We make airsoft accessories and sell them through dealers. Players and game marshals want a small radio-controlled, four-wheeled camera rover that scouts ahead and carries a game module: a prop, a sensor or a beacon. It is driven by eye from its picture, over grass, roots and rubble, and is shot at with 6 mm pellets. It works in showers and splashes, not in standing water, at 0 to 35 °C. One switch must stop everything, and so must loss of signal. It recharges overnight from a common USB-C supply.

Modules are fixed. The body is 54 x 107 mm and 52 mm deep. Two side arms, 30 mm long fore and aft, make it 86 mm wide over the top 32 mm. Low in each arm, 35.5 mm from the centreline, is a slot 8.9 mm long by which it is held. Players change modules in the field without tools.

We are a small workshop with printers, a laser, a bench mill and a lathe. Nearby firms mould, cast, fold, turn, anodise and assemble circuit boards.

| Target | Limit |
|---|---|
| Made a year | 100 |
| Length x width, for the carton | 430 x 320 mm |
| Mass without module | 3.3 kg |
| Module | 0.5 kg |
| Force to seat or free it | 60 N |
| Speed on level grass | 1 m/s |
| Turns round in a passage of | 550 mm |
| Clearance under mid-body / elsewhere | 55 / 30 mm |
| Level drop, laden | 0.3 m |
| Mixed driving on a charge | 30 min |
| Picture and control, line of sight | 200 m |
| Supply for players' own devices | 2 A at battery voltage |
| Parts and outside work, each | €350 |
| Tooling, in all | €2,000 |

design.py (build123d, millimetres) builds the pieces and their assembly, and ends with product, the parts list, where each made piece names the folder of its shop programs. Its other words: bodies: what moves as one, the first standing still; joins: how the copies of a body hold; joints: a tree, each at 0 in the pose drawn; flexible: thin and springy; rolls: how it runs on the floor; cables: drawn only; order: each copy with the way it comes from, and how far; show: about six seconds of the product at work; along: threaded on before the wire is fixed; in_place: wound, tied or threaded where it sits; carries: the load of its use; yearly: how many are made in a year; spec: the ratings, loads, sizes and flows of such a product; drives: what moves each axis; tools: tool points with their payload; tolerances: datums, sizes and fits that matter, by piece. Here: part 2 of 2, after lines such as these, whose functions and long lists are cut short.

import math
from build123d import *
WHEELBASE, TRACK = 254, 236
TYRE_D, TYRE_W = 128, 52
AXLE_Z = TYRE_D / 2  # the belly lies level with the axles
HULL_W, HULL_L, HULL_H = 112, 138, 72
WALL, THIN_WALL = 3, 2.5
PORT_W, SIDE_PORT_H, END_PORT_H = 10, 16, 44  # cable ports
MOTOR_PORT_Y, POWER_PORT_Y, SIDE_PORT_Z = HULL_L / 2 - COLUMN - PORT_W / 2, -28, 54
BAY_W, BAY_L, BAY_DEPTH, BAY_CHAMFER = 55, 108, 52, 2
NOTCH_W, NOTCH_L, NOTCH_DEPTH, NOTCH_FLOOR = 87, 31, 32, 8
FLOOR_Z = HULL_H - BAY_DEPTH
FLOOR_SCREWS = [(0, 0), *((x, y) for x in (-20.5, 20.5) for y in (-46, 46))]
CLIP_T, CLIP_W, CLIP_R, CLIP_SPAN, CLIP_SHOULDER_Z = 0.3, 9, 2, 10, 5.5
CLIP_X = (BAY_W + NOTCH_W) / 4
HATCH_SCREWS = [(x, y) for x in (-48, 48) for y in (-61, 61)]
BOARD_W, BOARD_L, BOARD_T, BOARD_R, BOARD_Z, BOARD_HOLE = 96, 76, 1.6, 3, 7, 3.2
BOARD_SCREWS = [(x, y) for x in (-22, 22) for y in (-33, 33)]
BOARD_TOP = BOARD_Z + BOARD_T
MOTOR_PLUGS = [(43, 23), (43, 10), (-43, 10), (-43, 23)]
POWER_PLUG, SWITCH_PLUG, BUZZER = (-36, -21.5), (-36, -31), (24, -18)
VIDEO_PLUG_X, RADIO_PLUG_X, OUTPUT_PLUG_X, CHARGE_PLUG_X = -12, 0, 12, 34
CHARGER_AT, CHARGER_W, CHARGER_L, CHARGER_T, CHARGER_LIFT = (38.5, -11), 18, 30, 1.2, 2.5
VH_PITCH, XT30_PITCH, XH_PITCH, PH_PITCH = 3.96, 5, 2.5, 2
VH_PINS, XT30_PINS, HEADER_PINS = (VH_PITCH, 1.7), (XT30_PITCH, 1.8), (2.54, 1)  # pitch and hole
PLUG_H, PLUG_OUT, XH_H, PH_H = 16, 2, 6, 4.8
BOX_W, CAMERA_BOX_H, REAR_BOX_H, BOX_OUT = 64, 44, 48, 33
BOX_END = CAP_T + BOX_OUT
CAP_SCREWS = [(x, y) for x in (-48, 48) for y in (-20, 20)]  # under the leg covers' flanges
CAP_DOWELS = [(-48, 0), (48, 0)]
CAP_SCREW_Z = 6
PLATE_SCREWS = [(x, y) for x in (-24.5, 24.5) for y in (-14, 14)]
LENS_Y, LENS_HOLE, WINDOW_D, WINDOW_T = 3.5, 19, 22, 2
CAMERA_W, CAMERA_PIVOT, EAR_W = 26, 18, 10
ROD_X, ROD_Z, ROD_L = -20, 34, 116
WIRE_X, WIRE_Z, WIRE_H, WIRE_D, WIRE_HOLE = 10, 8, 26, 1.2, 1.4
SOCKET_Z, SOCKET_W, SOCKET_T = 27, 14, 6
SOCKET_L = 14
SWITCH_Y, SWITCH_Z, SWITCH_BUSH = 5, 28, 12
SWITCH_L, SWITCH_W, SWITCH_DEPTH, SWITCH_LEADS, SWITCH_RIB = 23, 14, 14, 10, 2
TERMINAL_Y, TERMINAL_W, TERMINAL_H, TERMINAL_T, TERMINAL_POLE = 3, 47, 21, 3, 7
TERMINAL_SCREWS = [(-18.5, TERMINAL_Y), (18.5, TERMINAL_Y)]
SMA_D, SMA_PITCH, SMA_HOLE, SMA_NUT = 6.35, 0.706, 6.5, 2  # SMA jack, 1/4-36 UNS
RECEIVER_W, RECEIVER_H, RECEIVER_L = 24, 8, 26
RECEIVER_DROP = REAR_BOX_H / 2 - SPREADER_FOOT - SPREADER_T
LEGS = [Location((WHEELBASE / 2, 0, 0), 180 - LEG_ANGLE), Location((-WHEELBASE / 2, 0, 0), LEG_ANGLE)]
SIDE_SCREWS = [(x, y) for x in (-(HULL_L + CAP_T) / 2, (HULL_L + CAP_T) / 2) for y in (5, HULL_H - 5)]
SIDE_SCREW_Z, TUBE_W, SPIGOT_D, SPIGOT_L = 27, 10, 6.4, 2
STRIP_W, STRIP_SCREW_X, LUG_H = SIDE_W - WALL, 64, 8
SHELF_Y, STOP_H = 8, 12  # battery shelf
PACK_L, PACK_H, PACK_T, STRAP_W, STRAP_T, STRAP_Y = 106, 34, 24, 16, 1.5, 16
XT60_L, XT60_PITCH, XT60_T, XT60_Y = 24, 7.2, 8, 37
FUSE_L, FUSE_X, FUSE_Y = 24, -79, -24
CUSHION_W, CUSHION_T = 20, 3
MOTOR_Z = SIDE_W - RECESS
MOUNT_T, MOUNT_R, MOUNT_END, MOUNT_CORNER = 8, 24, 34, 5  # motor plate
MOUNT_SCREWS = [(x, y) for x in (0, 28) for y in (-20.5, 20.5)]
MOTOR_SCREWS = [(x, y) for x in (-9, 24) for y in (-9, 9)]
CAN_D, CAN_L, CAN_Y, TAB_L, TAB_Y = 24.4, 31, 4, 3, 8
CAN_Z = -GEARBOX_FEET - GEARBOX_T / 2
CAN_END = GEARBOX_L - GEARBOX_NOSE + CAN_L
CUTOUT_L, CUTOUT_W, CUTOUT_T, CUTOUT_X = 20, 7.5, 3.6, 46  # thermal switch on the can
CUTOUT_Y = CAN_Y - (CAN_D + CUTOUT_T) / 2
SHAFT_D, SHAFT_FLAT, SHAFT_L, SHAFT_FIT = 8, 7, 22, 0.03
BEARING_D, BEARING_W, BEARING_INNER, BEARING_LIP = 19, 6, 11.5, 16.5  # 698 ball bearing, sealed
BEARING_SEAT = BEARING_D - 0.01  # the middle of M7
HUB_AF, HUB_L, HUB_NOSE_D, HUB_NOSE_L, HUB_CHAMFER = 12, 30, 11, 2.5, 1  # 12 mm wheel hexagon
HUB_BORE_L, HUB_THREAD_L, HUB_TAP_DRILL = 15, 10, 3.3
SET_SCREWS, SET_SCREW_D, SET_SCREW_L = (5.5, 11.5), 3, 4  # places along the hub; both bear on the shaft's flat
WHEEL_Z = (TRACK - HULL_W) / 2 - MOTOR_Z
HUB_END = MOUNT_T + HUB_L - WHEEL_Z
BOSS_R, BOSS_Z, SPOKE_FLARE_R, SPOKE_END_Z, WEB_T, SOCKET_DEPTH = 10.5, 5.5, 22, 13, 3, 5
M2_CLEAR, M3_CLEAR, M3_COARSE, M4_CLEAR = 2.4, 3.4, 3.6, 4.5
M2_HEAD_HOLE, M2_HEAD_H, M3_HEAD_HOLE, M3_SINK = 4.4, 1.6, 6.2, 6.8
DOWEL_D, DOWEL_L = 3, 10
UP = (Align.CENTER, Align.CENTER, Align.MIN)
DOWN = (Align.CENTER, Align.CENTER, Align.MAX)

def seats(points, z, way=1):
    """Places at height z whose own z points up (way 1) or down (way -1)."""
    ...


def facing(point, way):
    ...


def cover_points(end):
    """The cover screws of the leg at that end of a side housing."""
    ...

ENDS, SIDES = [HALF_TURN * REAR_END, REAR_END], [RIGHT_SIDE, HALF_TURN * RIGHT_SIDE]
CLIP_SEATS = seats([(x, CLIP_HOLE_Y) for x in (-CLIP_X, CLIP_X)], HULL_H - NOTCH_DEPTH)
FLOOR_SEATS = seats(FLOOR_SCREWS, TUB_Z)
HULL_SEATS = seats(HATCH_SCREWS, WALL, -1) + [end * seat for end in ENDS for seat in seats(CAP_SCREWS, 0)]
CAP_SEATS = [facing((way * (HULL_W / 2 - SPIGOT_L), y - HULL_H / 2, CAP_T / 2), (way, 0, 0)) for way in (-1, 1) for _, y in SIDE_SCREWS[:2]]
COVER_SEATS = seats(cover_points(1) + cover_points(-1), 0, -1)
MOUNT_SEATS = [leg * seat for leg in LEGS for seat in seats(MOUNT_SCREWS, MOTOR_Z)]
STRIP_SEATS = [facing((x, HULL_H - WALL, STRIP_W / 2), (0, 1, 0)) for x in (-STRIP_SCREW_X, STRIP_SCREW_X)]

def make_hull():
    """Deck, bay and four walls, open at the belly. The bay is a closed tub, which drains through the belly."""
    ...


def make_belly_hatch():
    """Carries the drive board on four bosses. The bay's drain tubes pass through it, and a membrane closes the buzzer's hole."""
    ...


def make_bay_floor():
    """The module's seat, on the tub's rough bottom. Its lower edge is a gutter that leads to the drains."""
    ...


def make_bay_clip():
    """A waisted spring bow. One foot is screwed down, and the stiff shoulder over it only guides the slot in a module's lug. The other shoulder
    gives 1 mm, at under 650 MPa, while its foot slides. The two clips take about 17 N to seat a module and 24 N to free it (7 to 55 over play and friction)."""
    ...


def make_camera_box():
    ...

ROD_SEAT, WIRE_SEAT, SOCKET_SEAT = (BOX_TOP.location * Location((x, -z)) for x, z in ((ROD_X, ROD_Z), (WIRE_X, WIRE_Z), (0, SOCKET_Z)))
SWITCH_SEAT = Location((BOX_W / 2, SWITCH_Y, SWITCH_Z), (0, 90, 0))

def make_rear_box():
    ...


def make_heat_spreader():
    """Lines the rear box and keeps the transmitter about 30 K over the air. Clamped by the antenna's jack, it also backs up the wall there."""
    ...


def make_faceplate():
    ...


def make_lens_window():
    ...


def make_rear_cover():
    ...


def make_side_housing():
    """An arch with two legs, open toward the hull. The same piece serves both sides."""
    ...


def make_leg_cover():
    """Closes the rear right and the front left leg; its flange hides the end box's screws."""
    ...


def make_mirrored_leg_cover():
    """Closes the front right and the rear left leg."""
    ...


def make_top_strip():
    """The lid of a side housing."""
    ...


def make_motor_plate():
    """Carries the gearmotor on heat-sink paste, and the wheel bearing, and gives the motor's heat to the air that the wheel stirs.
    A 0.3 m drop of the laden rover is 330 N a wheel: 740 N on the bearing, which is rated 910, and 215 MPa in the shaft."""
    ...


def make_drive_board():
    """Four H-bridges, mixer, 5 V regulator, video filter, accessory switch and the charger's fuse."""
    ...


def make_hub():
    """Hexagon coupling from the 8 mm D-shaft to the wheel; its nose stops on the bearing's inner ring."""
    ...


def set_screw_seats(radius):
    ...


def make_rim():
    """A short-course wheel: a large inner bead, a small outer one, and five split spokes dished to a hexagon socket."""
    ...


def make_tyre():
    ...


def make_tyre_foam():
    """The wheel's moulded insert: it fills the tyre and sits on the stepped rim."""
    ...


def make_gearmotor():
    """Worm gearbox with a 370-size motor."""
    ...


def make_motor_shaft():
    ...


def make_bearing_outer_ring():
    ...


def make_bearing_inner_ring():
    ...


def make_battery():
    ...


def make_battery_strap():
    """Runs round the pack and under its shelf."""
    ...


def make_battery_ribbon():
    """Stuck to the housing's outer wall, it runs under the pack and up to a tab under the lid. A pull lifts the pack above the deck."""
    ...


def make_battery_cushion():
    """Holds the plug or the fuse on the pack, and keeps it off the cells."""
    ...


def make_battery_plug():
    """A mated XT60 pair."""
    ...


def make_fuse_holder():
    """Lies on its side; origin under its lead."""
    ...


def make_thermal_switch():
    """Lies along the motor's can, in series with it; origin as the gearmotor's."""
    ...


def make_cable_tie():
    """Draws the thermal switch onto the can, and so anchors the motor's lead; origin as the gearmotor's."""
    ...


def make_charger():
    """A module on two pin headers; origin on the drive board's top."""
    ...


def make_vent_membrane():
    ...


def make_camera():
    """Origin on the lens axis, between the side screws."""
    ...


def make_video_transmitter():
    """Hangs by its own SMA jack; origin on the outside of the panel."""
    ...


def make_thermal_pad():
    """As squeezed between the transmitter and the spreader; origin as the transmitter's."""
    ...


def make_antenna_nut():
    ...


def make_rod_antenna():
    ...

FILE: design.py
def make_receiver():
    """Origin on its wire antenna's axis, on the outside of the panel."""
    with BuildPart() as receiver:
        with Locations((-WIRE_X, 2 - RECEIVER_L / 2, -RECEIVER_DROP)):
            Box(RECEIVER_W, RECEIVER_L, RECEIVER_H, align=UP)
        fillet(receiver.edges().filter_by(Axis.Z), 1)
        with Locations((0, 0, RECEIVER_H - RECEIVER_DROP)):
            Hole(WIRE_D / 2 + 0.02, RECEIVER_H / 2)
    return receiver.part


def make_wire_antenna():
    """The receiver's coaxial lead: up through the box's top, with its bared end bent over."""
    foot = RECEIVER_H / 2 - RECEIVER_DROP
    with BuildPart() as wire:
        with BuildLine(Plane.XZ):
            Line((0, foot), (0, WIRE_H))
            bend = JernArc((0, WIRE_H), (0, 1), 5, 110)
            PolarLine(bend @ 1, 6, direction=bend % 1)
        with BuildSketch(Plane.XY.offset(foot)):
            Circle(WIRE_D / 2)
        sweep()
    return wire.part


def make_charge_socket():
    """Snap-in USB-C socket."""
    with BuildPart() as socket:
        with BuildSketch():
            SlotOverall(SOCKET_W + 4.5, SOCKET_T + 4.5)
        extrude(amount=1.2)
        with BuildSketch():
            SlotOverall(SOCKET_W, SOCKET_T)
        extrude(amount=-SOCKET_L)
        with BuildSketch(Plane.YZ):
            for way in (-1, 1):
                Polygon((0, -WALL), (way * (SOCKET_T / 2 + 0.5), -WALL), (way * SOCKET_T / 2, -WALL - 3), (0, -WALL - 3), align=None)
        extrude(amount=2.5, both=True)
        with BuildSketch(Plane.XY.offset(1.2)):
            SlotOverall(8.4, 2.6)  # USB-C
        extrude(amount=-6.5, mode=Mode.SUBTRACT)
    return socket.part


def make_socket_cap():
    with BuildPart() as cap:
        with BuildSketch(Plane.XY.offset(1.2)):
            SlotOverall(SOCKET_W + 1, SOCKET_T + 1)
        extrude(amount=1.6)
        fillet(cap.edges().group_by(Axis.Z)[-1], 0.8)
        with BuildSketch(Plane.XY.offset(1.2)):
            SlotOverall(8.4, 2.6)
        extrude(amount=-3)
    return cap.part


def make_main_switch():
    """Short toggle with two leads potted into its back, so that nothing live is bare; origin on the outside of the panel."""
    with BuildPart() as switch:
        with Locations((0, 0, -WALL)):
            Box(SWITCH_L, SWITCH_W, SWITCH_DEPTH, align=DOWN)
            Cylinder(SWITCH_BUSH / 2, WALL + 4, align=UP)
        Cylinder(1.8, 12, align=UP)
    return switch.part


def make_switch_boot():
    """Rubber boot moulded over the switch's nut."""
    with BuildPart() as boot:
        with BuildSketch(Plane.XZ) as section:
            Polygon((SWITCH_BUSH / 2, 0), (9, 0), (9, 3), (8, 5), (6.5, 6), (6, 8.5), (4.4, 11), (3.8, 14.5), (0, 14.5), (0, 12.5), (2, 12.5), (3, 9), (SWITCH_BUSH / 2, 4.2), align=None)
            fillet(section.vertices().group_by(Axis.Y)[-1].sort_by(Axis.X)[-1], 2)
        revolve()
    return boot.part


def make_spring_terminal():
    with BuildPart() as terminal:
        with BuildSketch():
            RectangleRounded(TERMINAL_W, TERMINAL_H, 2)
        extrude(amount=TERMINAL_T)
        with BuildSketch(Plane.YZ):
            Polygon((-8.5, TERMINAL_T), (8.5, TERMINAL_T), (8.5, 8), (1, 13.5), (-8.5, 13.5), align=None)
        extrude(amount=13, both=True)
        with GridLocations(2 * TERMINAL_POLE, 0, 2, 1):
            Box(4, 0.6, 12, align=DOWN)  # solder lugs
            with Locations((0, 4.5, 6)):
                Box(10, 9, 9, align=UP, mode=Mode.SUBTRACT)
            with Locations((0, -4.5, 7)):
                Box(4, 3.5, 8, align=UP, mode=Mode.SUBTRACT)  # wire entries
        with Locations(*[(x, 0, TERMINAL_T) for x, _ in TERMINAL_SCREWS]):
            CounterBoreHole(M2_CLEAR / 2, M2_HEAD_HOLE / 2, 1)
    return terminal.part


def make_terminal_lever():
    with BuildPart() as lever:
        with BuildSketch(Plane.YZ) as section:
            Polygon((0, 6), (7.5, 6), (7.5, 11), (9, 16), (6.5, 17), (4.5, 14), (0, 14), align=None)
            fillet(section.vertices().filter_by_position(Axis.Y, 15, 18), 1)
        extrude(amount=4.8, both=True)
    return lever.part


def upright_connector(width, depth, pitch, hole):
    """A header with its keyed plug in it."""
    with BuildPart() as connector:
        Box(width, depth, PLUG_H / 2, align=UP)
        Box(width - 1, depth - 1, PLUG_H, align=UP)
        chamfer(connector.edges().filter_by(Axis.Z).group_by(Axis.X)[-1], 0.4)
        with GridLocations(pitch, 0, 2, 1):
            Cylinder(hole / 2 - 0.15, BOARD_T + 1.5, align=DOWN)
    return connector.part


def edge_connector(poles, pitch, height):
    """A side-entry header with its keyed plug in it; origin on the board's edge, the plug toward -y."""
    with BuildPart() as connector:
        Box((poles + 1) * pitch, 8, height, align=(Align.CENTER, Align.MIN, Align.MIN))
        with Locations((0, 0, height / 2)):
            Box(poles * pitch + 1, PLUG_OUT, height - 1, align=(Align.CENTER, Align.MAX, Align.CENTER))
    return connector.part


def make_motor_connector():
    return upright_connector(8, 8.5, *VH_PINS)


def make_power_connector():
    return upright_connector(10.2, 5.2, *XT30_PINS)


def make_switch_connector():
    return upright_connector(10.2, 5.2, *XT30_PINS)


def make_charge_connector():
    return edge_connector(4, PH_PITCH, PH_H)


def make_radio_connector():
    return edge_connector(5, PH_PITCH, PH_H)


def make_video_connector():
    return edge_connector(3, PH_PITCH, PH_H)


def make_output_connector():
    return edge_connector(2, XH_PITCH, XH_H)


# Standard parts


def socket_screw(d, length, head, key):
    """head: its section as (radius, z) from the shank to the top."""
    top = head[-1][1]
    with BuildPart() as screw:
        with BuildSketch(Plane.XZ):
            Polygon((0, -length), (0.4 * d, -length), (d / 2, 0.1 * d - length), *head, (0, top), align=None)
        revolve()
        with BuildSketch(Plane.XY.offset(top)):
            RegularPolygon(key / 2, 6, major_radius=False)
        extrude(amount=-0.55 * key, mode=Mode.SUBTRACT)
    return screw.part


def make_side_screw():
    return socket_screw(3, 35, [(1.5, 0), (2.75, 0), (2.75, 2.7), (2.5, 3)], 2.5)


def make_box_screw():
    return socket_screw(3, 12, [(1.5, 0), (2.75, 0), (2.75, 2.7), (2.5, 3)], 2.5)


def make_wheel_screw():
    return socket_screw(4, 12, [(2, 0), (3.5, 0), (3.5, 3.6), (3.1, 4)], 3)


BUTTON_HEAD = [(1.5, 0), (2.85, 0), (2.85, 0.25), (2.6, 0.7), (2, 1.3), (1.2, 1.65)]


def make_cover_screw():
    return socket_screw(3, 8, BUTTON_HEAD, 2)


def make_motor_screw():
    return socket_screw(3, 12, BUTTON_HEAD, 2)


def make_board_screw():
    return socket_screw(3, 6, BUTTON_HEAD, 2)


def make_sunk_screw():
    return socket_screw(3, 8, [(1.5, -1.86), (3.36, 0)], 2)


def make_set_screw():
    return socket_screw(SET_SCREW_D, SET_SCREW_L, [(SET_SCREW_D / 2, 0)], 1.5)


def make_plate_screw():
    with BuildPart() as screw:
        Cylinder(2, M2_HEAD_H, align=UP)
        fillet(screw.edges().sort_by(Axis.Z)[-1], 0.9)
        Cylinder(1, 6, align=DOWN)
        with Locations((0, 0, M2_HEAD_H)):
            for angle in (0, 90):
                Box(2, 0.5, 1, rotation=(0, 0, angle), align=DOWN, mode=Mode.SUBTRACT)
    return screw.part


def insert(d, length):
    with BuildPart() as bush:
        Cylinder(d / 2 + 0.5, length, align=DOWN)
        Hole(d / 2)
    return bush.part


def make_insert_m3():
    return insert(3, 6)


def make_short_insert_m3():
    return insert(3, 4)


def make_insert_m2():
    return insert(2, 4)


def make_wheel_washer():
    with BuildPart() as washer:
        Cylinder(4.5, 0.8, align=UP)
        Hole(2.15)
    return washer.part


def make_dowel():
    with BuildPart() as dowel:
        Cylinder(DOWEL_D / 2, DOWEL_L, align=UP)
        chamfer(dowel.edges().filter_by(GeomType.CIRCLE), 0.3)
    return dowel.part


# Places in the product

CHASSIS = Location((0, 0, AXLE_Z))
FRONT, REAR = (CHASSIS * end for end in ENDS)
RIGHT, LEFT = (CHASSIS * side for side in SIDES)
CORNERS = ["front right", "rear right", "rear left", "front left"]
MOTORS = [side * leg * Location((0, 0, MOTOR_Z)) for side in (RIGHT, LEFT) for leg in LEGS]
BEARINGS = [motor * Location((0, 0, MOUNT_T - BEARING_W)) for motor in MOTORS]
HUBS = [motor * Location((0, 0, MOUNT_T)) for motor in MOTORS]
WHEELS = [motor * Location((0, 0, WHEEL_Z)) for motor in MOTORS]
FACEPLATE, REAR_COVER = (end * Location((0, 0, BOX_END)) for end in (FRONT, REAR))
CAMERA = FACEPLATE * Location((0, LENS_Y, -CAMERA_PIVOT))
TERMINAL = REAR_COVER * Location((0, TERMINAL_Y, WALL))
ROOM_X = (HULL_W + STRIP_W) / 2
PLUG_X, CUSHION_TOP = FUSE_X + XT60_PITCH / 2, SHELF_Y + PACK_H + CUSHION_T
STRIPS = [CHASSIS * Location((x, 0, HULL_H)) for x in (ROOM_X, -ROOM_X)]
PACK = CHASSIS * Location((-ROOM_X, 0, SHELF_Y))
BOARD = CHASSIS * Location((0, 0, BOARD_TOP))


def on(places, local):
    return [place * seat for place in places for seat in local]


# Inserts by the piece that they are melted into, and screws by what they hold
INSERTS_M3 = {"Hull-1": on([CHASSIS], HULL_SEATS), "Camera box-1": on([FRONT], CAP_SEATS), "Rear box-1": on([REAR], CAP_SEATS),
              "Side housing-1": on([RIGHT], COVER_SEATS + MOUNT_SEATS), "Side housing-2": on([LEFT], COVER_SEATS + MOUNT_SEATS)}
SHORT_INSERTS_M3 = {"Belly hatch-1": on([CHASSIS], seats(BOARD_SCREWS, BOARD_Z))}
INSERTS_M2 = {"Hull-1": on([CHASSIS], CLIP_SEATS + FLOOR_SEATS),
              "Camera box-1": on([FACEPLATE], seats(PLATE_SCREWS, 0)), "Rear box-1": on([REAR_COVER], seats(PLATE_SCREWS, 0)),
              "Rear cover-1": on([REAR_COVER], seats(TERMINAL_SCREWS, WALL)), "Side housing-1": on([RIGHT], STRIP_SEATS), "Side housing-2": on([LEFT], STRIP_SEATS)}
PLATE_SCREW_PLACES = {
    "clips": on(on([CHASSIS], CLIP_SEATS), [Location((0, 0, CLIP_T))]),
    "floor": on([CHASSIS], seats(FLOOR_SCREWS, FLOOR_Z - M2_HEAD_H)),
    "camera": on([CAMERA], [facing((way * (CAMERA_W / 2 + THIN_WALL), 0, 0), (way, 0, 0)) for way in (-1, 1)]),
    "faceplate": on([FACEPLATE], seats(PLATE_SCREWS, WALL - M2_HEAD_H)),
    "rear cover": on([REAR_COVER], seats(PLATE_SCREWS, WALL - M2_HEAD_H)),
    "terminal": on([REAR_COVER], seats(TERMINAL_SCREWS, WALL + TERMINAL_T - 1)),
    "strips": on(STRIPS, seats([(0, -STRIP_SCREW_X), (0, STRIP_SCREW_X)], -M2_HEAD_H))}
MOTOR_SCREW_PLACES = {(side, held): on(motors, seats(screws, MOUNT_T)) for side, motors in (("right", MOTORS[:2]), ("left", MOTORS[2:]))
                      for held, screws in (("plates", MOUNT_SCREWS), ("motors", MOTOR_SCREWS))}
SUNK_SCREW_PLACES = {"hatch": on([CHASSIS], seats(HATCH_SCREWS, 0.04, -1))}
COVER_SCREW_PLACES = {name: on([side], seats(cover_points(1) + cover_points(-1), -THIN_WALL, -1)) for name, side in (("right", RIGHT), ("left", LEFT))}
SIDE_SCREW_PLACES = {name: on([side], seats(SIDE_SCREWS, SIDE_SCREW_Z)) for name, side in (("right", RIGHT), ("left", LEFT))}
BOX_SCREW_PLACES = {name: on([end], seats(CAP_SCREWS, CAP_SCREW_Z)) for name, end in (("front", FRONT), ("rear", REAR))}
DOWEL_PLACES = {name: on([end], seats(CAP_DOWELS, -DOWEL_L / 2)) for name, end in (("front", FRONT), ("rear", REAR))}
SET_SCREW_PLACES = {name: on([hub], set_screw_seats(SHAFT_FLAT - SHAFT_D / 2 + SET_SCREW_L)) for name, hub in zip(CORNERS, HUBS)}


def every(groups, piece):
    return [place * piece for places in groups.values() for place in places]


if __name__ == "__main__":
    side_housing, leg_cover, mirrored_leg_cover, top_strip = make_side_housing(), make_leg_cover(), make_mirrored_leg_cover(), make_top_strip()
    gearmotor, motor_shaft, outer_ring, inner_ring = make_gearmotor(), make_motor_shaft(), make_bearing_outer_ring(), make_bearing_inner_ring()
    hub, rim, tyre, tyre_foam, wheel_washer, wheel_screw = make_hub(), make_rim(), make_tyre(), make_tyre_foam(), make_wheel_washer(), make_wheel_screw()
    bay_clip, motor_connector, video_connector, board_screw = make_bay_clip(), make_motor_connector(), make_video_connector(), make_board_screw()
    motor_plate, thermal_switch, cable_tie, battery_cushion = make_motor_plate(), make_thermal_switch(), make_cable_tie(), make_battery_cushion()
    assembly = Compound(children=[
        CHASSIS * make_hull(),  # Hull-1
        CHASSIS * make_belly_hatch(),  # Belly hatch-1
        CHASSIS * Location((*BUZZER, WALL)) * make_vent_membrane(),  # Vent membrane-1
        CHASSIS * Location((0, 0, FLOOR_Z)) * make_bay_floor(),  # Bay floor-1
        *[CHASSIS * Location((x, 0, HULL_H - NOTCH_DEPTH)) * bay_clip for x in (-CLIP_X, CLIP_X)],  # Bay clip
        FRONT * make_camera_box(),  # Camera box-1
        FACEPLATE * make_faceplate(),  # Faceplate-1
        FACEPLATE * Location((0, LENS_Y, 0)) * make_lens_window(),  # Lens window-1
        CAMERA * make_camera(),  # Camera-1
        REAR * make_rear_box(),  # Rear box-1
        REAR_COVER * make_rear_cover(),  # Rear cover-1
        TERMINAL * make_spring_terminal(),  # Spring terminal-1
        TERMINAL * Location((-TERMINAL_POLE, 0, 0)) * make_terminal_lever(),  # Plus lever-1
        TERMINAL * Location((TERMINAL_POLE, 0, 0)) * make_terminal_lever(),  # Minus lever-1
        REAR * make_heat_spreader(),  # Heat spreader-1
        REAR * ROD_SEAT * make_thermal_pad(),  # Thermal pad-1
        REAR * ROD_SEAT * make_video_transmitter(),  # Video transmitter-1
        REAR * ROD_SEAT * make_antenna_nut(),  # Antenna nut-1
        REAR * ROD_SEAT * Location((0, 0, SMA_NUT)) * make_rod_antenna(),  # Rod antenna-1
        REAR * WIRE_SEAT * make_receiver(),  # Receiver-1
        REAR * WIRE_SEAT * make_wire_antenna(),  # Wire antenna-1
        REAR * SOCKET_SEAT * make_charge_socket(),  # Charge socket-1
        REAR * SOCKET_SEAT * make_socket_cap(),  # Socket cap-1
        REAR * SWITCH_SEAT * make_main_switch(),  # Main switch-1
        REAR * SWITCH_SEAT * make_switch_boot(),  # Switch boot-1
        *[side * side_housing for side in (RIGHT, LEFT)],  # Side housing
        *[side * leg_cover for side in (RIGHT, LEFT)],  # Leg cover
        *[side * mirrored_leg_cover for side in (RIGHT, LEFT)],  # Mirrored leg cover
        *[place * top_strip for place in STRIPS],  # Top strip
        *[place * motor_plate for place in MOTORS],  # Motor plate
        *[place * gearmotor for place in MOTORS],  # Gearmotor
        *[place * motor_shaft for place in MOTORS],  # Motor shaft
        *[place * thermal_switch for place in MOTORS],  # Thermal switch
        *[place * cable_tie for place in MOTORS],  # Cable tie
        *[place * outer_ring for place in BEARINGS],  # Bearing outer ring
        *[place * inner_ring for place in BEARINGS],  # Bearing inner ring
        *[place * hub for place in HUBS],  # Hub
        *[place * rim for place in WHEELS],  # Rim
        *[place * tyre for place in WHEELS],  # Tyre
        *[place * tyre_foam for place in WHEELS],  # Tyre foam
        *[place * Location((0, 0, HUB_END + WEB_T)) * wheel_washer for place in WHEELS],  # Wheel washer
        *[place * Location((0, 0, HUB_END + WEB_T + 0.8)) * wheel_screw for place in WHEELS],  # Wheel screw
        PACK * make_battery(),  # Battery-1
        PACK * Location((0, STRAP_Y)) * make_battery_strap(),  # Battery strap-1
        PACK * make_battery_ribbon(),  # Battery ribbon-1
        *[PACK * Location((0, y, PACK_H)) * battery_cushion for y in (XT60_Y, FUSE_Y)],  # Battery cushion
        CHASSIS * Location((PLUG_X, XT60_Y, CUSHION_TOP)) * make_battery_plug(),  # Battery plug-1
        CHASSIS * Location((FUSE_X, FUSE_Y, CUSHION_TOP)) * make_fuse_holder(),  # Fuse holder-1
        CHASSIS * Location((0, 0, BOARD_Z)) * make_drive_board(),  # Drive board-1
        BOARD * Location(CHARGER_AT) * make_charger(),  # Charger-1
        *[BOARD * Location(place) * motor_connector for place in MOTOR_PLUGS],  # Motor connector
        BOARD * Location(POWER_PLUG) * make_power_connector(),  # Power connector-1
        BOARD * Location(SWITCH_PLUG) * make_switch_connector(),  # Switch connector-1
        BOARD * Location((CHARGE_PLUG_X, -BOARD_L / 2)) * make_charge_connector(),  # Charge connector-1
        BOARD * Location((RADIO_PLUG_X, -BOARD_L / 2)) * make_radio_connector(),  # Radio connector-1
        BOARD * Location((VIDEO_PLUG_X, -BOARD_L / 2)) * video_connector,  # Video connector-1
        BOARD * Location((0, BOARD_L / 2, 0), 180) * video_connector,  # Video connector-2
        BOARD * Location((OUTPUT_PLUG_X, -BOARD_L / 2)) * make_output_connector(),  # Output connector-1
        *[BOARD * Location(place) * board_screw for place in BOARD_SCREWS],  # Board screw
        *every(SET_SCREW_PLACES, make_set_screw()),  # Set screw
        *every(SIDE_SCREW_PLACES, make_side_screw()),  # Side screw
        *every(BOX_SCREW_PLACES, make_box_screw()),  # Box screw
        *every(COVER_SCREW_PLACES, make_cover_screw()),  # Cover screw
        *every(MOTOR_SCREW_PLACES, make_motor_screw()),  # Motor screw
        *every(SUNK_SCREW_PLACES, make_sunk_screw()),  # Sunk screw
        *every(PLATE_SCREW_PLACES, make_plate_screw()),  # Plate screw
        *every(DOWEL_PLACES, make_dowel()),  # Dowel
        *every(INSERTS_M3, make_insert_m3()),  # Insert M3
        *every(SHORT_INSERTS_M3, make_short_insert_m3()),  # Short insert M3
        *every(INSERTS_M2, make_insert_m2()),  # Insert M2
    ])


def names(piece, groups, *keys):
    """The copies of a piece in those groups, or in all, with their places."""
    listed = [(key, place) for key, places in groups.items() for place in places]
    return {f"{piece}-{n}": place for n, (key, place) in enumerate(listed, 1) if key in keys or not keys}


def way_out(place, sign=1):
    return [round(sign * v, 6) for v in place.z_axis.direction]

def put(copies, way, travel):
    return {"put": [copies] if isinstance(copies, str) else list(copies), "from": list(way), "travel": travel}


def drive_in(copies, travel=15):
    """Steps that bring screws or inserts in along their own axes."""
    by_way = {}
    for name, place in copies.items():
        by_way.setdefault(tuple(way_out(place)), []).append(name)
    return [put(some, way, travel) for way, some in by_way.items()]


def inserts(*hosts):
    return {**names("Insert M3", INSERTS_M3, *hosts), **names("Short insert M3", SHORT_INSERTS_M3, *hosts), **names("Insert M2", INSERTS_M2, *hosts)}


def plate_screws(key):
    return drive_in(names("Plate screw", PLATE_SCREW_PLACES, key), 8)


def side_steps(n, side, out):
    """A side housing with its motor plates, gearmotors and leg covers."""
    inward, pair = [-v for v in out], (2 * n - 1, 2 * n)
    plates = [step for k in pair for step in (
        {"group": f"motor plate {k}", "steps": [{"put": [f"Motor plate-{k}"]}, put([f"Bearing outer ring-{k}", f"Bearing inner ring-{k}"], out, 15)]},
        put(f"@motor plate {k}", out, 15))]
    motors = [step for k in pair for step in (
        {"group": f"gearmotor {k}", "steps": [{"put": [f"Gearmotor-{k}", f"Motor shaft-{k}"]}, put(f"Thermal switch-{k}", inward, 25), {"put": [f"Cable tie-{k}"], "in_place": "tied"}]},
        put(f"@gearmotor {k}", inward, 55))]
    return {"group": f"{side} side", "steps": [
        {"put": [f"Side housing-{n}"]}, *drive_in(inserts(f"Side housing-{n}"), 15),
        *plates, *drive_in(names("Motor screw", MOTOR_SCREW_PLACES, (side, "plates"))),
        *motors, *drive_in(names("Motor screw", MOTOR_SCREW_PLACES, (side, "motors"))),
        put([f"Leg cover-{n}", f"Mirrored leg cover-{n}"], inward, 20), *drive_in(names("Cover screw", COVER_SCREW_PLACES, side))]}


def wheel_steps(n, corner):
    out = way_out(WHEELS[n - 1])
    return [put(f"Hub-{n}", out, 25), *drive_in(names("Set screw", SET_SCREW_PLACES, corner), 6),
            put([f"Rim-{n}", f"Tyre-{n}", f"Tyre foam-{n}"], out, 45), put(f"Wheel washer-{n}", out, 30), put(f"Wheel screw-{n}", out, 40)]


def cable(d, colour, *corners):
    """A lead through corners given from the middle of the belly; each is rounded to three diameters or more."""
    points = [Vector(*corner) + Vector(0, 0, AXLE_Z) for corner in corners]
    ways = [(b - a).normalized() for a, b in zip(points, points[1:])]
    through = [(points[0], ways[0])]
    for point, before, after in zip(points[1:], ways, ways[1:]):
        back = 3.1 * d * math.tan(math.radians(before.get_angle(after)) / 2)
        through += [(point - before * back, before), (point + after * back, after)]
    through.append((points[-1], ways[-1]))
    return {"d": d, "finish": f"{colour} rubber", "through": [["chassis", [round(v, 2) for v in point], [round(v, 4) for v in way]] for point, way in through]}


def motor_leads(motor, plug):
    """From the motor, in through the port beyond the pack's end, and by a service loop to the board; the rear pairs run forward under the notches.
    Red joins the same tab of every motor, through its thermal switch, to the inner pin, so that both wheels of a side turn the same way."""
    def at(x, y, z=0):
        return (CHASSIS.inverse() * motor * Location((x, y, CAN_Z + z))).position

    side, end = (math.copysign(1, v) for v in (motor.position.X, motor.position.Y))
    tabs, cutout, clear = CAN_END + TAB_L, CUTOUT_X + CUTOUT_L / 2, CAN_END + TAB_L + 7
    port_y, loop_y = (end * (MOTOR_PORT_Y + PORT_W / 2 - 1 - k * LOOP_W) for k in (0, 1))
    top = LOOP_TOP if end > 0 else LANE_Z
    leads = [cable(MOTOR_WIRE, "red", at(tabs, CAN_Y + TAB_Y), at(clear, CAN_Y + TAB_Y, 3), at(clear, CUTOUT_Y, 3), at(cutout, CUTOUT_Y, 2))]
    for way, colour, start in ((-1, "black", (at(tabs, CAN_Y - TAB_Y), at(clear - 3, CAN_Y - TAB_Y, -1))), (1, "red", (at(cutout, CUTOUT_Y, -2), at(clear - 3, CUTOUT_Y, -4)))):
        x, z = plug[0] - way * side * VH_PITCH / 2, SIDE_PORT_Z + way
        leads.append(cable(MOTOR_WIRE, colour, *start, (side * (HULL_W / 2 + 7 - 2 * way * side * end), port_y, z), (x, port_y, z),
                           (x, port_y, LOOP_FOOT), (x, loop_y, LOOP_FOOT), (x, loop_y, top), (x, plug[1], top), (x, plug[1], PLUG_TOP)))
    return leads


# Cable ways
MAIN_WIRE, MOTOR_WIRE, LEAD = 2.4, 1.7, 2.4  # 16 AWG, 20 AWG, and a sleeve of 26 AWG cores
OUTPUT_WIRE = 1.6  # 22 AWG, the thickest that a JST XH contact takes
PLUG_TOP, EDGE_Y, EDGE_Z = BOARD_TOP + PLUG_H, BOARD_L / 2 + PLUG_OUT, BOARD_TOP + PH_H / 2
INNER_PIN_X, OUTER_PIN_X = (POWER_PLUG[0] + way * XT30_PITCH / 2 for way in (1, -1))
LANE_Y, LANE_Z = (BAY_L + HULL_L) / 4, 30  # behind the bay, and under its notches
END_Y, BOX_Z, LOW_Z, LOOP_FOOT, LOOP_TOP, LOOP_W = HULL_L / 2, HULL_H / 2, 20, 9, 42, 11
PLUG_Z, MAIN_BEND, MINUS_X = CUSHION_TOP + XT60_T / 2, 15, FUSE_X + XT60_PITCH
SWITCH_BACK, SWITCH_LANE_X = BOX_W / 2 - WALL - SWITCH_DEPTH, PORT_W / 2 - 1.5


def to_rear_edge(x):
    """The last corners of a lead that leaves the rear box low down and passes under the bay."""
    return (x, 3 - END_Y, LOW_Z), (x, -BAY_L / 2 - 4, EDGE_Z), (x, -EDGE_Y, EDGE_Z)


# Every lead is made up on the bench, and ends in a keyed plug that passes its port and goes into the drive board while the hatch is lowered.
# Pack rail: 11.1 V from the three-cell pack, through the XT60 and the 15 A fuse, which guards the XT30s, to J1, and from there by J10 through the main switch (the stop) and back; 9 A at rated load, and 18 A for seconds with every load at its limit.
# Motors: each has a bridge of its own (right front U2, J2; right rear U3, J3; left rear U4, J4; left front U5, J5) and a 20 AWG pair; stalled, it takes 3.6 A. The bridges brake by shorting.
# A DRV8873 (150 milliohms, 10 A) loses 0.3 W at the motor's rated current and 1.9 W at stall. U1 reads each motor's current; its firmware is to allow the peak for 2 s.
# A motor and its plate shed about 7 W for good, which is half the rated torque, and bear the rated 12 W for 7 minutes. Its thermal switch opens at 70 C on the can, with the plastic under 60 C.
# 5 V rail: regulator U6, 0.1 A, for the mixer U1 and the receiver (J6: supply, throttle, steering, accessory). U1's firmware is to stop all on loss of signal.
# Video rail: pack voltage through F2 and an LC filter, 0.3 A, for the transmitter (J7) and the camera (J8); the board passes the video signal between them.
# Accessory rail: pack voltage through the 3 A fuse F1, switched by Q1 and off at power-up, to the spring terminal (J9).
# Charging: 5 V, 2 A from the USB-C socket, whose own CC resistors turn a Type-C supply on, on two cores each way, to J11 and the charger on the board; 12.6 V, 0.7 A from it through its own 1.5 A fuse F3 to J1's plus.
# The charger only fills the pack, whose own board balances and guards the cells and reads their thermistor.
# The motor leads are drawn with their service loops. The other leads to the board are cut 70 mm longer than drawn, so that the hatch can be lowered
CABLES = [
    *[lead for motor, plug in zip(MOTORS, MOTOR_PLUGS) for lead in motor_leads(motor, plug)],
    *[cable(MAIN_WIRE, colour, (x, PACK_L / 2, PLUG_Z - MAIN_BEND), (x, (PACK_L + MAIN_BEND) / 2, PLUG_Z - MAIN_BEND), (x, (PACK_L + MAIN_BEND) / 2, PLUG_Z), (x, XT60_Y + XT60_L / 2, PLUG_Z))
      for colour, x in (("red", FUSE_X), ("black", MINUS_X))],
    cable(MAIN_WIRE, "red", (FUSE_X, XT60_Y - XT60_L / 2, PLUG_Z), (FUSE_X, FUSE_Y + FUSE_L / 2, PLUG_Z)),
    cable(MAIN_WIRE, "red", (FUSE_X, FUSE_Y - FUSE_L / 2, PLUG_Z), (FUSE_X, POWER_PORT_Y - 2 - MAIN_BEND, PLUG_Z), (FUSE_X, POWER_PORT_Y - 2 - MAIN_BEND, PLUG_Z + MAIN_BEND),
          (FUSE_X, POWER_PORT_Y - 2, PLUG_Z + MAIN_BEND), (INNER_PIN_X, POWER_PORT_Y - 2, 56), (INNER_PIN_X, POWER_PLUG[1], PLUG_TOP + 6), (INNER_PIN_X, POWER_PLUG[1], PLUG_TOP)),
    cable(MAIN_WIRE, "black", (MINUS_X, XT60_Y - XT60_L / 2, PLUG_Z), (MINUS_X, STRAP_W / 2, PLUG_Z), (MINUS_X, -STRAP_W / 2, 59.5), (MINUS_X, POWER_PORT_Y + 2, 59.5), (OUTER_PIN_X, POWER_PORT_Y + 2, 59.5),
          (OUTER_PIN_X, POWER_PLUG[1], PLUG_TOP + 6), (OUTER_PIN_X, POWER_PLUG[1], PLUG_TOP)),
    *[cable(MAIN_WIRE, "red", (SWITCH_BACK, y, BOX_Z + SWITCH_Y), (SWITCH_LANE_X, y, z), (SWITCH_LANE_X, -LANE_Y, z), (x, -LANE_Y, z), (x, SWITCH_PLUG[1], z), (x, SWITCH_PLUG[1], PLUG_TOP))
      for x, y, z in ((OUTER_PIN_X, SWITCH_LEADS / 2 - END_Y - SWITCH_Z, BOX_Z + SWITCH_Y), (INNER_PIN_X, -SWITCH_LEADS / 2 - END_Y - SWITCH_Z, BOX_Z + SWITCH_Y - 4))],
    cable(LEAD, "white", (0, -END_Y - SOCKET_Z, BOX_Z + REAR_BOX_H / 2 - SOCKET_L), (0, -END_Y - SOCKET_Z, LANE_Z), (0, -LANE_Y, LANE_Z), (CHARGE_PLUG_X, -LANE_Y, LANE_Z),
          (CHARGE_PLUG_X, -BAY_L / 2, EDGE_Z), (CHARGE_PLUG_X, -EDGE_Y, EDGE_Z)),
    cable(LEAD, "grey", (RADIO_PLUG_X, 2 - END_Y - WIRE_Z, LOW_Z), *to_rear_edge(RADIO_PLUG_X)),
    cable(LEAD, "yellow", (ROD_X, 16 - END_Y - ROD_Z, BOX_Z), (ROD_X, 20 - END_Y - ROD_Z, BOX_Z), (VIDEO_PLUG_X - 1, -END_Y - 4, LOW_Z + 3), *to_rear_edge(VIDEO_PLUG_X)[1:]),
    cable(LEAD, "yellow", (0, END_Y + BOX_END - CAMERA_PIVOT - 7, BOX_Z), (0, END_Y + 12, BOX_Z), (0, BAY_L / 2 + 5, EDGE_Z), (0, EDGE_Y, EDGE_Z)),
    *[cable(OUTPUT_WIRE, colour, (way * TERMINAL_POLE, 7 - END_Y - BOX_END, BOX_Z + TERMINAL_Y), (way * TERMINAL_POLE, 7 - END_Y - BOX_END, 27),
            (14.5 + way * XH_PITCH / 2, -END_Y - 6, 27), *to_rear_edge(OUTPUT_PLUG_X + way * XH_PITCH / 2)[1:])
      for way, colour in ((-1, "red"), (1, "black"))]]

OLIVE, BLACK, SCREW = "#4c5638 plastic", "#161618 plastic", "blackened steel"
GEARMOTOR = "DC motor with worm gearbox 4632-370, 12 V 17 W, 40:1, 200 rpm free, 0.35 N m at 1.4 A, 1 N m at 3.6 A, 3 ohm, 8 mm D-shaft, suppressed by chokes and 2.2 nF from each brush to the can"
WHEEL = "short-course model wheel 128 x 52, 12 mm hexagon, with glued tyre and foam insert"
PACK_VOLTS = 11.1
WHEEL_SPEED = 200 * 6 * PACK_VOLTS / 12  # degrees a second, or 1.24 m/s
TERMINAL_UNIT = "two-pole spring terminal 3 A"
RECEIVER = "receiver 2.4 GHz, 4 channels with failsafe, 5 V 0.2 W, with wire antenna"
CHARGE_SOCKET = "USB-C panel socket 5 V 3 A, 5k1 to GND on CC1 and CC2, snap-in, with rubber cap"
WHEEL_BEARING = "ball bearing 698-2RS C3, 8 x 19 x 6, with two rubber seals"
ON_BOARD = [*(f"Motor connector-{n}" for n in range(1, 5)), "Power connector-1", "Switch connector-1", "Charge connector-1", "Radio connector-1",
            "Video connector-1", "Video connector-2", "Output connector-1", "Charger-1"]
X_WAY, Y_WAY, Z_WAY = ([[sign * (k == axis) for k in range(3)] for sign in (1, -1)] for axis in range(3))
(TO_RIGHT, TO_LEFT), (AHEAD, BEHIND), (ABOVE, BELOW) = X_WAY, Y_WAY, Z_WAY


def printed(name):
    return {"folder": name.lower().replace(" ", "_"), "material": "PETG", "finish": OLIVE}


def thread(male, d, pitch, start, end):
    return {"male": male, "d": d, "pitch": pitch, "from": list(start), "to": list(end)}


product = {
    "name": "Modular payload ground drone",
    "yearly": 100,
    "pieces": {
        **{name: printed(name) for name in ("Hull", "Belly hatch", "Bay floor", "Camera box", "Faceplate", "Rear box", "Rear cover", "Side housing", "Leg cover", "Mirrored leg cover", "Top strip")},
        "Bay clip": {"folder": "bay_clip", "material": "stainless spring steel 301", "finish": "stainless steel"},
        "Heat spreader": {"folder": "heat_spreader", "material": "aluminium 5052-H32", "finish": "aluminium"},
        "Lens window": {"folder": "lens_window", "material": "PC", "finish": "clear"},
        "Motor plate": {"folder": "motor_plate", "material": "aluminium 6061-T6", "finish": "black anodised aluminium"},
        "Drive board": {"folder": "drive_board", "material": "FR4", "finish": "green plastic"},
        "Gearmotor": {"bought": GEARMOTOR, "material": "zinc", "finish": "zinc steel", "grams": 156, "threads": [thread(False, 3, 0.5, (x, y, 0), (x, y, -6)) for x, y in MOTOR_SCREWS]},
        "Motor shaft": {"bought": GEARMOTOR, "material": "steel C45", "finish": "steel", "grams": 16},
        "Thermal switch": {"bought": "thermal switch KSD9700, opens at 70 C, 5 A, insulated case", "finish": "white plastic", "grams": 2},
        "Bearing outer ring": {"bought": WHEEL_BEARING, "material": "bearing steel 100Cr6", "finish": "steel"},
        "Bearing inner ring": {"bought": WHEEL_BEARING, "material": "bearing steel 100Cr6", "finish": "steel"},
        "Hub": {"bought": "wheel coupling, 12 mm hexagon x 30, 8 mm bore, M4", "material": "brass C360", "finish": "brass", "grams": 23,
                "threads": [thread(False, 4, 0.7, (0, 0, HUB_L), (0, 0, HUB_L - HUB_THREAD_L)),
                            *(thread(False, SET_SCREW_D, 0.5, (0, HUB_AF / 2, z), (0, SHAFT_D / 2 - 0.3, z)) for z in SET_SCREWS)]},
        "Rim": {"bought": WHEEL, "material": "PA6", "finish": BLACK, "grams": 36},
        "Tyre": {"bought": WHEEL, "material": "rubber NR", "finish": "black rubber", "grams": 102},
        "Tyre foam": {"bought": WHEEL, "material": "foam", "finish": "grey foam", "grams": 24},
        "Battery": {"bought": "lithium polymer pack 3S 11.1 V 2200 mAh with 25 A protection, balancing and thermistor", "finish": "blue plastic", "grams": 185},
        "Battery strap": {"bought": "hook-and-loop strap 16 x 200", "material": "fabric", "finish": "black fabric", "grams": 3},
        "Battery ribbon": {"bought": "polyester pull ribbon 12 x 140 with one adhesive end", "material": "fabric", "finish": "black fabric", "grams": 0.4},
        "Battery cushion": {"bought": "self-adhesive hook-and-loop pad pair 20 x 24, 3 thick", "material": "fabric", "finish": "black fabric", "grams": 0.5},
        "Battery plug": {"bought": "XT60 plug and socket 30 A", "material": "PA6", "finish": "yellow plastic", "grams": 7},
        "Fuse holder": {"bought": "splash-proof in-line holder with mini blade fuse 32 V 15 A", "material": "PA6", "finish": BLACK, "grams": 8},
        "Charger": {"bought": "lithium charger module, USB 5 V to 3S 12.6 V 0.7 A, on pin headers", "finish": "green plastic", "grams": 7},
        "Cable tie": {"bought": "cable tie 2.5 x 120", "material": "PA6", "finish": BLACK, "grams": 0.2, "flexible": True},
        "Vent membrane": {"bought": "self-adhesive acoustic vent patch, 10 across, waterproof", "material": "fabric", "finish": "black fabric", "grams": 0.1},
        "Thermal pad": {"bought": "self-adhesive thermal gap pad 20 x 20 x 4, 6 W/mK", "material": "rubber", "finish": "grey rubber", "grams": 4},
        "Camera": {"bought": "colour CCD camera 600 TVL, 120 degree lens, 12 V 0.8 W", "finish": BLACK, "grams": 13,
                   "threads": [thread(False, 2, 0.4, (way * CAMERA_W / 2, 0, 0), (way * (CAMERA_W / 2 - 5), 0, 0)) for way in (-1, 1)]},
        "Video transmitter": {"bought": "video transmitter 5.8 GHz 200 mW with heat sink and SMA jack, 12 V 2 W", "finish": "aluminium", "grams": 10,
                              "threads": [thread(True, SMA_D, SMA_PITCH, (0, 0, -1), (0, 0, 7))]},
        "Antenna nut": {"bought": "SMA nut 1/4-36", "material": "brass C360", "finish": "brass", "grams": 0.5, "threads": [thread(False, SMA_D, SMA_PITCH, (0, 0, 0), (0, 0, SMA_NUT))]},
        "Rod antenna": {"bought": "rod antenna 5.8 GHz 3 dBi, SMA", "finish": BLACK, "grams": 10, "threads": [thread(False, SMA_D, SMA_PITCH, (0, 0, 0), (0, 0, 6))]},
        "Receiver": {"bought": RECEIVER, "finish": BLACK, "grams": 6},
        "Wire antenna": {"bought": RECEIVER, "finish": BLACK, "grams": 0.3, "flexible": True},
        "Charge socket": {"bought": CHARGE_SOCKET, "material": "PA6", "finish": BLACK, "grams": 2},
        "Socket cap": {"bought": CHARGE_SOCKET, "material": "silicone", "finish": "black rubber", "grams": 0.3},
        "Main switch": {"bought": "toggle switch on-off 12 V 20 A, M12 bush, sealed, with 16 AWG leads", "finish": BLACK, "grams": 14, "threads": [thread(True, SWITCH_BUSH, 0.75, (0, 0, -1), (0, 0, 4))]},
        "Switch boot": {"bought": "toggle boot with M12 nut", "material": "rubber", "finish": "black rubber", "grams": 3, "threads": [thread(False, SWITCH_BUSH, 0.75, (0, 0, 0), (0, 0, 4))]},
        "Spring terminal": {"bought": TERMINAL_UNIT, "material": "ABS", "finish": BLACK, "grams": 8},
        "Plus lever": {"bought": TERMINAL_UNIT, "material": "ABS", "finish": "#c8202a plastic", "grams": 1},
        "Minus lever": {"bought": TERMINAL_UNIT, "material": "ABS", "finish": BLACK, "grams": 1},
        "Motor connector": {"bought": "JST VH header and plug, 2 poles, 10 A", "material": "PA6", "finish": "white plastic", "grams": 1.2},
        "Power connector": {"bought": "XT30 header and plug, 15 A, 30 A peak", "material": "PA6", "finish": "yellow plastic", "grams": 2},
        "Switch connector": {"bought": "XT30 socket header and plug, 15 A, 30 A peak", "material": "PA6", "finish": "yellow plastic", "grams": 2},
        "Charge connector": {"bought": "JST PH side-entry header and plug, 4 poles, 2 A", "material": "PA6", "finish": "white plastic", "grams": 0.5},
        "Radio connector": {"bought": "JST PH side-entry header and plug, 5 poles, 2 A", "material": "PA6", "finish": "white plastic", "grams": 0.6},
        "Video connector": {"bought": "JST PH side-entry header and plug, 3 poles, 2 A", "material": "PA6", "finish": "white plastic", "grams": 0.4},
        "Output connector": {"bought": "JST XH side-entry header and plug, 2 poles, 3 A", "material": "PA6", "finish": "white plastic", "grams": 0.5},
        "Side screw": {"bought": "ISO4762 M3x35", "finish": SCREW},
        "Box screw": {"bought": "ISO4762 M3x12", "finish": SCREW},
        "Cover screw": {"bought": "ISO7380 M3x8", "finish": SCREW},
        "Board screw": {"bought": "ISO7380 M3x6"},
        "Sunk screw": {"bought": "ISO10642 M3x8", "finish": SCREW},
        "Plate screw": {"bought": "ISO7045 M2x6", "finish": SCREW},
        # The next three have a nylon locking patch, which their standard names leave out
        "Wheel screw": {"bought": "ISO4762 M4x12", "finish": SCREW},
        "Motor screw": {"bought": "ISO7380 M3x12", "finish": SCREW},
        "Set screw": {"bought": "ISO4026 M3x4", "finish": SCREW},
        "Wheel washer": {"bought": "ISO7089 M4", "finish": SCREW},
        "Dowel": {"bought": "ISO2338 3x10"},
        "Insert M3": {"bought": "INSERT M3x6"},
        "Short insert M3": {"bought": "INSERT M3x4"},
        "Insert M2": {"bought": "INSERT M2x4"}},
    "bodies": {
        "chassis": ["Hull-1"],
        **{f"{corner} wheel": [*(f"{piece}-{n}" for piece in ("Motor shaft", "Bearing inner ring", "Hub", "Rim", "Tyre", "Tyre foam", "Wheel washer", "Wheel screw")),
                               *names("Set screw", SET_SCREW_PLACES, corner)] for n, corner in enumerate(CORNERS, 1)}},
    "joins": [
        # The inserts are melted in, and hold by their knurls
        *[[copy, host, "press"] for host in {**INSERTS_M3, **SHORT_INSERTS_M3, **INSERTS_M2} for copy in inserts(host)],
        # The inner ring is a push fit on the shaft, and the hub's nose keeps it there
        *[[f"Bearing inner ring-{n}", f"Motor shaft-{n}", "press"] for n in range(1, 5)],
        *[join for n in range(1, 5) for join in ([f"Bearing outer ring-{n}", f"Motor plate-{n}", "press"],
                                                 [f"Cable tie-{n}", f"Gearmotor-{n}", "tie"], [f"Cable tie-{n}", f"Thermal switch-{n}", "tie"])],
        *[[copy, "Drive board-1", "solder"] for copy in ON_BOARD],
        ["Lens window-1", "Faceplate-1", "glue"], ["Charge socket-1", "Rear box-1", "snap"], ["Wire antenna-1", "Rear box-1", "glue"],
        ["Socket cap-1", "Charge socket-1", "press"],  # a rubber bung that a fingernail lifts
        ["Battery strap-1", "Battery-1", "tie"], ["Battery strap-1", "Side housing-2", "tie"],
        # On adhesive tape
        ["Receiver-1", "Heat spreader-1", "glue"], ["Thermal pad-1", "Heat spreader-1", "glue"],
        ["Battery ribbon-1", "Side housing-2", "glue"], ["Vent membrane-1", "Belly hatch-1", "glue"],
        # Each cushion is a pair of pads that peels apart when the pack is changed
        *[[f"Battery cushion-{n}", copy, "glue"] for n, held in enumerate(("Battery plug-1", "Fuse holder-1"), 1) for copy in (held, "Battery-1")]],
    "joints": [{"name": f"{corner} wheel", "type": "hinge", "on": "chassis", "moves": f"{corner} wheel", "at": [round(v, 3) for v in wheel.position], "axis": TO_LEFT}
               for corner, wheel in zip(CORNERS, WHEELS)],
    "drives": [{"joint": f"{corner} wheel", "by": [f"Gearmotor-{n}", f"Motor shaft-{n}"], "rated": 0.35, "peak": 1, "speed": WHEEL_SPEED} for n, corner in enumerate(CORNERS, 1)],
    "rolls": {"along": AHEAD, "wheels": [[f"{corner} wheel", f"Tyre-{n}"] for n, corner in enumerate(CORNERS, 1)]},
    "tools": [{"on": "Bay floor-1", "at": [0, 0, AXLE_Z + FLOOR_Z], "payload_kg": 0.5}],
    "carries": [{"on": ["Bay floor-1"], "newtons": 5}],
    "tolerances": {"Motor plate": {"features": [{"at": [BEARING_SEAT / 2, 0, MOUNT_T - BEARING_W / 2], "size": "JS7", "ra": 0.8}]}},
    "cables": CABLES,
    "order": [
        {"put": ["Hull-1"]}, *drive_in(inserts("Hull-1"), 8), {"put": ["Bay clip-1", "Bay clip-2"], "path": [[0, -3.2, 0], [0, 0, 40]]}, *plate_screws("clips"),
        put("Bay floor-1", ABOVE, 60), *plate_screws("floor"),
        {"group": "camera box", "steps": [
            {"put": ["Camera box-1"]}, *drive_in(inserts("Camera box-1"), 8),
            {"group": "faceplate", "steps": [{"put": ["Faceplate-1"]}, put("Lens window-1", AHEAD, 10), put("Camera-1", BEHIND, 30), *plate_screws("camera")]},
            put("@faceplate", AHEAD, 35), *plate_screws("faceplate")]},
        *[put([copy], AHEAD, 12) for copy in names("Dowel", DOWEL_PLACES, "front")], put("@camera box", AHEAD, 20), *drive_in(names("Box screw", BOX_SCREW_PLACES, "front"), 20),
        {"group": "rear box", "steps": [
            {"put": ["Rear box-1"]}, *drive_in(inserts("Rear box-1"), 8),
            {"group": "heat spreader", "steps": [{"put": ["Heat spreader-1"]}, put("Thermal pad-1", AHEAD, 40)]}, put("@heat spreader", AHEAD, 45),
            {"put": ["Video transmitter-1"], "path": [[0, 0, -11.5], [0, 50, 0]]}, put("Antenna nut-1", ABOVE, 12),
            {"put": ["Main switch-1"], "path": [[-17, 0, 0], [0, 50, 0]]}, put("Switch boot-1", TO_RIGHT, 20),
            put(["Charge socket-1", "Socket cap-1"], ABOVE, 20), put("Receiver-1", AHEAD, 40), {"put": ["Wire antenna-1"], "in_place": "threaded"},
            {"group": "rear cover", "steps": [{"put": ["Rear cover-1"]}, *drive_in(inserts("Rear cover-1"), 8),
                                              put(["Spring terminal-1", "Plus lever-1", "Minus lever-1"], BEHIND, 20), *plate_screws("terminal")]},
            put("@rear cover", BEHIND, 20), *plate_screws("rear cover")]},
        *[put([copy], BEHIND, 12) for copy in names("Dowel", DOWEL_PLACES, "rear")], put("@rear box", BEHIND, 20), *drive_in(names("Box screw", BOX_SCREW_PLACES, "rear"), 20),
        side_steps(1, "right", TO_RIGHT), put("@right side", TO_RIGHT, 30), *drive_in(names("Side screw", SIDE_SCREW_PLACES, "right"), 45),
        side_steps(2, "left", TO_LEFT), put("@left side", TO_LEFT, 30), *drive_in(names("Side screw", SIDE_SCREW_PLACES, "left"), 45),
        put("Battery-1", ABOVE, 70), {"put": ["Battery ribbon-1"], "in_place": "threaded"}, {"put": ["Battery strap-1"], "in_place": "threaded"},
        # The pack's lead drops in whole, and its XT30 goes through the port. The XT60 is mated last of all
        put(["Battery cushion-1", "Battery cushion-2"], ABOVE, 35), put(["Battery plug-1", "Fuse holder-1"], ABOVE, 35),
        {"group": "belly hatch", "steps": [
            {"put": ["Belly hatch-1"]}, *drive_in(inserts("Belly hatch-1"), 8), put("Vent membrane-1", ABOVE, 10),
            {"group": "drive board", "steps": [{"put": ["Drive board-1"]}, put(ON_BOARD, ABOVE, 10)]},
            put("@drive board", ABOVE, 20), put([f"Board screw-{n}" for n in range(1, 5)], ABOVE, 20)]},
        put("@belly hatch", BELOW, 30), *drive_in(names("Sunk screw", SUNK_SCREW_PLACES, "hatch")),
        put(["Top strip-1", "Top strip-2"], ABOVE, 10), *plate_screws("strips"),
        *[step for n, corner in enumerate(CORNERS, 1) for step in wheel_steps(n, corner)], put("Rod antenna-1", ABOVE, 20)],
    "show": [{"move": {"roll": 400}, "seconds": 2},
             {"move": {f"{corner} wheel": 180 if "left" in corner else -180 for corner in CORNERS}, "seconds": 1},
             {"move": {f"{corner} wheel": 0 for corner in CORNERS}, "seconds": 1},
             {"move": {"roll": 0}, "seconds": 2}],
    "spec": {"size": [TRACK + TYRE_W, WHEELBASE + TYRE_D, None], "grams": 2900, "volts": PACK_VOLTS, "watts": 70,
             # A hand that seats a module, a wheel's share of a 0.3 m drop, and each drive stalled
             "loads": [{"on": "Bay floor-1", "newtons": 100, "way": BELOW}, {"on": "Tyre-1", "newtons": 330, "way": ABOVE},
                       *({"joint": f"{corner} wheel", "newton_metres": 1} for corner in CORNERS)]}}
